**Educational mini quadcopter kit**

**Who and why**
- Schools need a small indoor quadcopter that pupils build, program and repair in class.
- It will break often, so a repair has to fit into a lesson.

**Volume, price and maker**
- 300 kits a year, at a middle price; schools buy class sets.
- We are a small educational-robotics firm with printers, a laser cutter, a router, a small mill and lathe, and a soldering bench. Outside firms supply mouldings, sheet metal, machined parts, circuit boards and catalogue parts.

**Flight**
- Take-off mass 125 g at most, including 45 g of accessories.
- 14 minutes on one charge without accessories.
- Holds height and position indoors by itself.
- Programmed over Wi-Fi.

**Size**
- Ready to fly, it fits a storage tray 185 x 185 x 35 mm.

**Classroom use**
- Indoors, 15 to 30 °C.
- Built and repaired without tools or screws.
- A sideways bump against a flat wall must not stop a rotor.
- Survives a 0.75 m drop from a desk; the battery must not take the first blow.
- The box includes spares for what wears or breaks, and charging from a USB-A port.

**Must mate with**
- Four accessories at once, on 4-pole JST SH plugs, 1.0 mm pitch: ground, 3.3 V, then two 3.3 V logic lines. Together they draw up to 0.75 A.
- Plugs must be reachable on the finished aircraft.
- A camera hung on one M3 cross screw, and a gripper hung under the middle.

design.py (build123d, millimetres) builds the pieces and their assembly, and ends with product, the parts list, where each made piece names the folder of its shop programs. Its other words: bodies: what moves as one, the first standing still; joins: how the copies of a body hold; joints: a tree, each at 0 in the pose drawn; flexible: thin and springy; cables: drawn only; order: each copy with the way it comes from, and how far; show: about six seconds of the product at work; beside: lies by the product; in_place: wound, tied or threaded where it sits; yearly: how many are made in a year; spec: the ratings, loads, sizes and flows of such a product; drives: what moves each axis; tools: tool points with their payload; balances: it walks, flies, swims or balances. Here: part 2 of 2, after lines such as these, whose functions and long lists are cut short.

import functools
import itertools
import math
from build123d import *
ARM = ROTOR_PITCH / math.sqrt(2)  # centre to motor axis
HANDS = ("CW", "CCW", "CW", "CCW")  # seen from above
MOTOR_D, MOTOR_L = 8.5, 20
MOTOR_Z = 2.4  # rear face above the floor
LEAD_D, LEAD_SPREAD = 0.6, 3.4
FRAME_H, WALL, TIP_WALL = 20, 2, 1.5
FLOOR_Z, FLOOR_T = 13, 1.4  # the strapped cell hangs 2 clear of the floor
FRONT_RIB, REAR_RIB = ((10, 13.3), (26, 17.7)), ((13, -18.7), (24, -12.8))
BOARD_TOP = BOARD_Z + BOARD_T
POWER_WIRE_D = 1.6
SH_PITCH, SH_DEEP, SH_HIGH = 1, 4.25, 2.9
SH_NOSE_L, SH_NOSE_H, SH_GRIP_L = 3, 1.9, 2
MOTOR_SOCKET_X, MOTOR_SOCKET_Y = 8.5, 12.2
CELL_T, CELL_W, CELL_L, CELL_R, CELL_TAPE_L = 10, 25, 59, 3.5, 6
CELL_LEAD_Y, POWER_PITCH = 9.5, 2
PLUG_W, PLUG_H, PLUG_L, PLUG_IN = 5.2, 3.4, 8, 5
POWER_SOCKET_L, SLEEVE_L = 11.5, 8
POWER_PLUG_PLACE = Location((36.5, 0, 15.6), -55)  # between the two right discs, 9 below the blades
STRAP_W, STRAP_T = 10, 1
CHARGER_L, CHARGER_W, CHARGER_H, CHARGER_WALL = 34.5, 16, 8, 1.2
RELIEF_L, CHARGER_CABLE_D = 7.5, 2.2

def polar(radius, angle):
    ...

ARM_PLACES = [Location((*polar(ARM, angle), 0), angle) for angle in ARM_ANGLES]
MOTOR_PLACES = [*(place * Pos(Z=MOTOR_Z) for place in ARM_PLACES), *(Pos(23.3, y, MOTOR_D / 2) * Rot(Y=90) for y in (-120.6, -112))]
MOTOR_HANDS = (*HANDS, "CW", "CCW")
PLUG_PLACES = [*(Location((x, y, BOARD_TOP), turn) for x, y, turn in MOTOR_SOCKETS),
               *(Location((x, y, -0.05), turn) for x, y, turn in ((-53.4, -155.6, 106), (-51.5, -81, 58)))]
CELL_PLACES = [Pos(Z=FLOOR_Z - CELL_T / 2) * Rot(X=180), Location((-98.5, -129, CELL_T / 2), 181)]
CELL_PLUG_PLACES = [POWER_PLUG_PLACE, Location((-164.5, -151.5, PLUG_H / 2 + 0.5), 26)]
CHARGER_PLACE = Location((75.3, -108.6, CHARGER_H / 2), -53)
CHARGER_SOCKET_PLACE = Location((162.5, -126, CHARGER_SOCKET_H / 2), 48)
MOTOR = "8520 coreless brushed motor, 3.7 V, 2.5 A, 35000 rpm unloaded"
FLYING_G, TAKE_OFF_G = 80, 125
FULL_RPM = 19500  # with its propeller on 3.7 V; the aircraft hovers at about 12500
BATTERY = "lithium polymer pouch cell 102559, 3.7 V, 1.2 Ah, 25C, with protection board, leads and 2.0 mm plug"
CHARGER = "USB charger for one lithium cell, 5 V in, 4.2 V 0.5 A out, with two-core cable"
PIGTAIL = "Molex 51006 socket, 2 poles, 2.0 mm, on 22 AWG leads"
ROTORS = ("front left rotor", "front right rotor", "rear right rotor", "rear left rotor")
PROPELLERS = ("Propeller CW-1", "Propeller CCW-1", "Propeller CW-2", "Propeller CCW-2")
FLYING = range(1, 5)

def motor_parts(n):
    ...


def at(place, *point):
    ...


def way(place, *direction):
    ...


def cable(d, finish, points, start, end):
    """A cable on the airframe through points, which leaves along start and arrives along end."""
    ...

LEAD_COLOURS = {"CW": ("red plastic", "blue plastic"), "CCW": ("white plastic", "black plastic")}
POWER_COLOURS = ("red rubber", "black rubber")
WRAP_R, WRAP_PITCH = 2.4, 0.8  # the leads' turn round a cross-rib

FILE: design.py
def motor_lead(k, pole):
    """Out through the foot, up the arm's slot, once round the cross-rib and into the plug."""
    front, side = k < 2, 1 if k in (1, 2) else -1
    apart = 1 - 2 * pole
    arm = Location((*polar(ARM, 45 if front else -45), 0), 45 if front else -45)
    across = apart * (-1 if front else 1)
    points = [at(arm, 0, across * LEAD_SPREAD / 2, MOTOR_Z + 0.3), at(arm, -2.3, across * 1.5, LEAD_D), at(arm, -6, across * 1.1, 1),
              at(arm, -11, across * 0.7, 4), at(arm, -20, across * 0.5, FLOOR_Z - 3.6)]
    a, b = map(Vector, FRONT_RIB if front else REAR_RIB)
    along = (b - a).normalized()
    outward = Vector(-along.Y, along.X) * (1 if front else -1)
    first = a + along * ((7.6 if front else 5.4) + apart * WRAP_PITCH) + Vector(0, 0, FLOOR_Z + FLOOR_T / 2)
    points.append(first + outward * 2 * WRAP_R + along - Vector(0, 0, WRAP_R + 0.4))
    for angle in range(0, 451, 45):
        out, up = polar(WRAP_R, -90 - angle)
        points.append(first + outward * out + Vector(0, 0, up) - along * (WRAP_PITCH * angle / 360))
    x, y, z = MOTOR_SOCKET_X + apart * SH_PITCH / 2 + SH_PITCH / 2, MOTOR_SOCKET_Y + SH_GRIP_L, BOARD_TOP + SH_HIGH / 2
    if front:
        points += [(15.4 + apart * 0.6, 17.6, FRAME_H - 1.4), (x + 3.4, y + 6.4, FRAME_H + 1.2 + apart * 0.3), (x + 0.3, y + 3.4, z + 0.4), (x, y - 0.5, z)]
    else:
        points += [(17 + apart * 0.6, -16.2, FRAME_H - 1), (x + 4.4, -y - 6, FRAME_H + 1.3 + apart * 0.3), (x + 0.4, -y - 3.4, z + 0.4), (x, 0.5 - y, z)]
    points = [(side * Vector(p).X, Vector(p).Y, Vector(p).Z) for p in points]
    return cable(LEAD_D, LEAD_COLOURS[HANDS[k]][pole], points, (0, 0, -1), (0, -1 if front else 1, 0))


SPARE_LEADS = [[(13, -121), (1, -122.3), (-10.7, -125.1), (-22.6, -134), (-34.3, -144.8), (-44.2, -152)],
               [(13, -112.4), (0, -112.5), (-13.8, -109.6), (-27.3, -102.3), (-39.2, -92.1)]]


def spare_lead(k, pole):
    motor, plug, apart = MOTOR_PLACES[k], PLUG_PLACES[k], 1 - 2 * pole
    run = [(x, y + apart * 0.45, 2 if i == 0 else LEAD_D / 2) for i, (x, y) in enumerate(SPARE_LEADS[k - 4])]
    points = [at(motor, 0, apart * LEAD_SPREAD / 2, 0.3), *run, at(plug, (1 - pole) * SH_PITCH, 0.5 - SH_GRIP_L, SH_HIGH / 2)]
    return cable(LEAD_D, LEAD_COLOURS[MOTOR_HANDS[k]][pole], points, (-1, 0, 0), way(plug, 0, 1, 0))


def cell_lead(k, pole):
    cell, plug, across = CELL_PLACES[k], CELL_PLUG_PLACES[k], (0.5 - pole) * POWER_PITCH
    run = [[(46 + across, -15, 10.4), (40.5, -12.5 - across, 7)], [(-142.5, -144 + across, 1.2), (-134, -141.5 + across, 2.4)]][k]
    points = [at(plug, PLUG_L + 0.5, across, 0), at(plug, PLUG_IN + SLEEVE_L, across, 0), *run, at(cell, CELL_L / 2, CELL_LEAD_Y - across, 0)]
    return cable(POWER_WIRE_D, POWER_COLOURS[pole], points, way(plug, 1, 0, 0), way(cell, -1, 0, 0))


CHARGER_COIL = [(106, -145, 2), (114, -147.6, 1.2), (126, -147, 1.2), (137.5, -144, 2.5), (146, -132, 1.2), (153, -118.5, 4), (163, -113.4, 7),
                (171.5, -118.4, 7.6), (173.5, -128, 4), (166, -138.7, 1.2), (153, -143.4, 1.2), (138, -145.8, 3.8), (128, -152.7, 1.6), (120, -162, 1.2),
                (110.4, -165.6, 1.2), (102.5, -161, 1.2), (103.6, -151.7, 2), (114, -146.2, 3.5), (137, -142.2, 3.8), (145, -134.5, 3.5), (155, -127, 4.5),
                (160, -130.5, 3), (153.6, -136.5, 3.4), (138, -145.1, 5.9), (127, -151, 3.8), (118, -160, 3.4), (110, -163, 3.4), (104.6, -158.5, 3.4),
                (106.5, -151, 4.2), (116, -147, 5.7), (137, -142.9, 5.9), (150, -135, 6.6)]

# Electrics
# VBAT, 3.2 to 4.2 V, 4.6 A in a hover and 10 A peak: cell -> 2.0 mm plug and socket -> the two power leads -> J9. Pulling the plug is the only switch.
# Motors 1 to 4, 2.5 A each at full throttle: VBAT -> sockets J1 to J4 -> two leads each -> low-side MOSFETs Q1 to Q4 with flyback diodes.
# The 2.0 mm plug is sold for 2 A and the motor plugs for 1 A a contact: they run above that, which is a miss. Larger ones are still to be worked out.
# +3V3, 0.6 A and 1.35 A with accessories, held while VBAT sags as low as 2.5 V: buck-boost converter U2 (2 A) -> Wi-Fi controller U1, gyroscope U3,
# rangefinder U4, flow sensor U5 and the two colour LEDs. +1V8, 20 mA: regulator U6 -> core of the flow sensor. Sensors sit on the board and have no cables.
# +3V3_ACC, 0.75 A: +3V3 -> fast current limiter U7, set to 1 A -> pin 2 of sockets J5 (gripper), J6 (serial), J7 (I2C) and J8 (camera, or USB for loading firmware).
# All four have ground on pin 1 and 3.3 V logic on pins 3 and 4
CABLES = [*(motor_lead(k, pole) for k in range(4) for pole in (0, 1)),
          *(cell_lead(k, pole) for k in (0, 1) for pole in (0, 1)), *(spare_lead(k, pole) for k in (4, 5) for pole in (0, 1)),
          # Both cores of the charger's cable lie in one sheath
          cable(CHARGER_CABLE_D, "black rubber", [at(CHARGER_PLACE, CHARGER_L + RELIEF_L - 1, 0, 0), *CHARGER_COIL, at(CHARGER_SOCKET_PLACE, 1, 0, 0)],
                way(CHARGER_PLACE, 1, 0, 0), way(CHARGER_SOCKET_PLACE, 1, 0, 0))]

UP, DOWN = [0, 0, 1], [0, 0, -1]
SOCKETS = [f"{kind} socket-{n}" for kind in ("Motor", "Accessory") for n in FLYING]
POWER_LEADS = ["Red power lead-1", "Black power lead-1"]
SPARE_MOTORS = [sum(motor_parts(n), []) for n in (5, 6)]
SPARE_PROPELLERS = [f"Propeller {hand}-{n}" for n in (3, 4) for hand in ("CW", "CCW")]
SPARE_BATTERY = ["Battery-2", "Battery tape-2", "Battery plug-2", "Plug sleeve-2"]
SPARE_PRINTS = ["Frame-2", "Cap-2", "Guard-3", "Guard-4"]
CHARGER_PARTS = ["Charger case-1", "Charger plug-1", "Charger board-1", "Charger socket-1", "Charger insert-1"]


def throttle(*turns):
    """Turns of each rotor in its own sense."""
    return {rotor: 360 * n * (-1 if hand == "CW" else 1) for rotor, hand, n in zip(ROTORS, HANDS, turns)}


product = {
    "name": "Educational quadcopter drone",
    "yearly": 300,
    "pieces": {
        "Frame": {"folder": "frame", "material": "PETG", "finish": "#b4b8be plastic"},
        "Guard": {"folder": "guard", "material": "PETG", "finish": "#c00c1c plastic"},
        "Cap": {"folder": "cap", "material": "PETG", "finish": "#e6e6e8 plastic"},  # milky, the LEDs shine through it
        "Flight board": {"folder": "flight_board", "material": "FR4", "finish": "#0f5a2e plastic"},
        "Flow sensor": {"bought": "PixArt PMW3901MB optical flow sensor", "material": "epoxy", "finish": "black plastic", "grams": 0.12},
        "Flow lens": {"bought": "PixArt LN03-ZSZ lens", "material": "PC", "finish": "clear", "grams": 0.02},
        "Motor socket": {"bought": "JST SM03B-SRSS-TB socket, 3 poles, 1.0 mm", "material": "PA6", "finish": "#e0d4b0 plastic", "grams": 0.08},
        "Accessory socket": {"bought": "JST SM04B-SRSS-TB socket, 4 poles, 1.0 mm", "material": "PA6", "finish": "#e0d4b0 plastic", "grams": 0.1},
        "Motor plug": {"bought": "JST SHR-03V-S-B plug, crimped on the leads", "material": "PA6", "finish": "white plastic", "grams": 0.2},
        "Motor can": {"bought": MOTOR, "material": "steel, nickel plated", "finish": "nickel", "grams": 1.75},
        "Motor magnet": {"bought": MOTOR, "material": "neodymium magnet", "finish": "dark grey paint", "grams": 2.4},
        "Motor bush": {"bought": MOTOR, "material": "sintered bronze", "finish": "bronze", "grams": 0.03},
        "Motor cap CW": {"bought": MOTOR, "material": "acetal (POM)", "finish": "#6b5518 plastic", "grams": 0.14},
        "Motor cap CCW": {"bought": MOTOR, "material": "acetal (POM)", "finish": "#d2d264 plastic", "grams": 0.14},
        "Motor brush": {"bought": MOTOR, "material": "phosphor bronze", "finish": "brass", "grams": 0.004},
        "Motor shaft": {"bought": MOTOR, "material": "stainless steel 420", "finish": "steel", "grams": 0.15},
        "Motor winding": {"bought": MOTOR, "material": "copper", "finish": "copper", "grams": 0.7},
        "Motor commutator": {"bought": MOTOR, "material": "copper on plastic", "finish": "copper", "grams": 0.08},
        "Propeller CW": {"bought": "propeller 75 mm, 2 blades, 1 mm bore, clockwise", "material": "PC", "finish": "#14181e plastic", "grams": 0.5},
        "Propeller CCW": {"bought": "propeller 75 mm, 2 blades, 1 mm bore, anticlockwise", "material": "PC", "finish": "#14181e plastic", "grams": 0.5},
        "Battery": {"bought": BATTERY, "material": "foil pouch, lithium polymer", "finish": "#dcdce2 paint", "grams": 26},
        "Battery tape": {"bought": BATTERY, "material": "circuit board under glass-fibre tape", "finish": "#4c6462 plastic", "grams": 1.5},
        "Battery plug": {"bought": "Molex 51005 plug, 2 poles, 2.0 mm, with heat-shrink sleeve", "material": "PA6", "finish": "white plastic", "grams": 0.6},
        "Plug sleeve": {"bought": "Molex 51005 plug, 2 poles, 2.0 mm, with heat-shrink sleeve", "material": "polyolefin", "finish": "black plastic", "grams": 0.1},
        "Power socket": {"bought": PIGTAIL, "material": "PA6", "finish": "white plastic", "grams": 0.4},
        "Red power lead": {"bought": PIGTAIL, "material": "copper wire, pvc", "finish": "red plastic", "grams": 0.15, "flexible": True},
        "Black power lead": {"bought": PIGTAIL, "material": "copper wire, pvc", "finish": "black plastic", "grams": 0.15, "flexible": True},
        "Battery strap": {"bought": "back-to-back hook-and-loop band 10 x 1 mm, 85 long", "material": "fabric", "finish": "black fabric", "grams": 0.5},
        "Charger case": {"bought": CHARGER, "material": "ABS", "finish": "black plastic", "grams": 2.2},
        "Charger plug": {"bought": CHARGER, "material": "steel, nickel plated", "finish": "nickel", "grams": 1.1},
        "Charger board": {"bought": CHARGER, "material": "FR4", "finish": "white plastic", "grams": 1.4},
        "Charger socket": {"bought": CHARGER, "material": "PVC", "finish": "black plastic", "grams": 3.7},
        "Charger insert": {"bought": CHARGER, "material": "PA6", "finish": "white plastic", "grams": 0.3},
        "Twist tie": {"bought": "twist tie, plastic-coated wire", "material": "steel wire, pvc", "finish": "black plastic", "grams": 0.2},
    },
    "bodies": {"airframe": ["Frame-1"], **{rotor: [*motor_parts(n)[1], PROPELLERS[n - 1]] for n, rotor in zip(FLYING, ROTORS)}},
    "joins": [
        *([f"Motor can-{n}", "Frame-1", "snap"] for n in FLYING),  # the seat's springy jaws take the torque; the foot cups the tail, and the guard's lip is the stop above
        *([PROPELLERS[n - 1], f"Motor shaft-{n}", "press"] for n in FLYING),
        *([f"Motor plug-{n}", f"Motor socket-{n}", "press"] for n in FLYING),  # plugs are held by friction and pull out by hand
        *([part, "Flight board-1", "solder"] for part in [*SOCKETS, *POWER_LEADS, "Flow sensor-1"]),
        ["Flow lens-1", "Flow sensor-1", "glue"],
        ["Flight board-1", "Frame-1", "snap"],  # wedged between the sprung rails, and held home by a round detent
        ["Cap-1", "Frame-1", "snap"], ["Cap-1", "Flight board-1", "snap"],
        ["Guard-1", "Frame-1", "snap"], ["Guard-2", "Frame-1", "snap"],
        ["Battery strap-1", "Frame-1", "tie"], ["Battery strap-1", "Battery-1", "tie"],  # drawn tight and closed on itself
        ["Battery plug-1", "Power socket-1", "press"],  # held by friction and pulled out by hand
    ],
    "joints": [{"name": rotor, "type": "hinge", "on": "airframe", "moves": rotor, "at": at(place, 0, 0, MOTOR_L), "axis": UP}
               for rotor, place in zip(ROTORS, MOTOR_PLACES)],
    "drives": [{"joint": rotor, "by": [f"Motor can-{n}", f"Motor shaft-{n}"], "rated": 0.002, "peak": 0.0025, "speed": FULL_RPM * 6, "brake": False}
               for n, rotor in zip(FLYING, ROTORS)],
    "tools": [{"on": "Battery strap-1", "at": [0, 0, FLOOR_Z - CELL_T - STRAP_T], "payload_kg": (TAKE_OFF_G - FLYING_G) / 1000}],
    "balances": True,
    "cables": CABLES,
    "beside": [*sum(SPARE_MOTORS, []), "Motor plug-5", "Motor plug-6", *SPARE_PROPELLERS, *SPARE_BATTERY, *SPARE_PRINTS, *CHARGER_PARTS, "Twist tie-1"],
    "order": [
        {"put": ["Frame-1"]},
        # A motor is pushed out along its slot a little raised; it clicks through the throat as its tail slides down into the foot
        *({"put": sum(motor_parts(n), []), "path": [way(place, -1.5, 0, 4), way(place, -24.5, 0, 0), [0, 0, 21]]} for n, place in zip(FLYING, ARM_PLACES)),
        {"put": ["Battery strap-1"], "in_place": "threaded"},
        {"group": "electronics", "steps": [
            {"put": ["Flight board-1"]},
            {"put": SOCKETS + POWER_LEADS, "from": UP, "travel": 10},
            {"put": ["Flow sensor-1"], "from": DOWN, "travel": 6},
            {"put": ["Flow lens-1"], "from": DOWN, "travel": 6}]},
        {"put": ["@electronics"], "from": [0, -1, 0], "travel": 50},
        # The socket comes crimped on the power leads and is lifted over the arm as the board slides in
        {"put": ["Power socket-1"], "from": way(POWER_PLUG_PLACE, 1, 0, 0), "travel": 6},
        # The plugs hang on the motors' leads and go into the seated board
        *({"put": [f"Motor plug-{n}"], "path": [way(PLUG_PLACES[n - 1], 0, -SH_NOSE_L - 0.2, 0), [0, 0, 8]]} for n in FLYING),
        {"put": ["Cap-1"], "from": UP, "travel": 15},
        {"put": ["Guard-1", "Guard-2"], "from": UP, "travel": 20},
        {"put": ["Battery-1", "Battery tape-1"], "from": [1, 0, 0], "travel": 70},  # the strap is open for this
        {"put": list(PROPELLERS), "from": UP, "travel": 10},
        {"put": ["Battery plug-1", "Plug sleeve-1"], "from": way(CELL_PLUG_PLACES[0], 1, 0, 0), "travel": 8},
        *({"put": parts, "from": UP, "travel": 12} for parts in (*SPARE_MOTORS, ["Motor plug-5", "Motor plug-6"], SPARE_PROPELLERS,
                                                                 SPARE_BATTERY[:2], SPARE_BATTERY[2:], SPARE_PRINTS, CHARGER_PARTS)),
        {"put": ["Twist tie-1"], "in_place": "tied"},
    ],
    "show": [
        {"light": True, "seconds": 0.5},
        {"move": throttle(1, 1, 1, 1), "seconds": 1},
        {"move": throttle(5, 5, 5, 5), "seconds": 1.2, "steady": True},
        {"move": throttle(7, 7, 9, 9), "seconds": 1, "steady": True},
        {"move": throttle(11, 9, 11, 13), "seconds": 1, "steady": True},
        {"move": throttle(15, 11, 15, 15), "seconds": 1, "steady": True},
        {"move": throttle(16, 12, 16, 16), "seconds": 0.8},
    ],
    # The estimated mass is the aircraft's alone, without spares and charger.
    "spec": {"grams": FLYING_G, "volts": 3.7, "watts": 17, "run_hours": 0.23, "rpm": FULL_RPM},
}
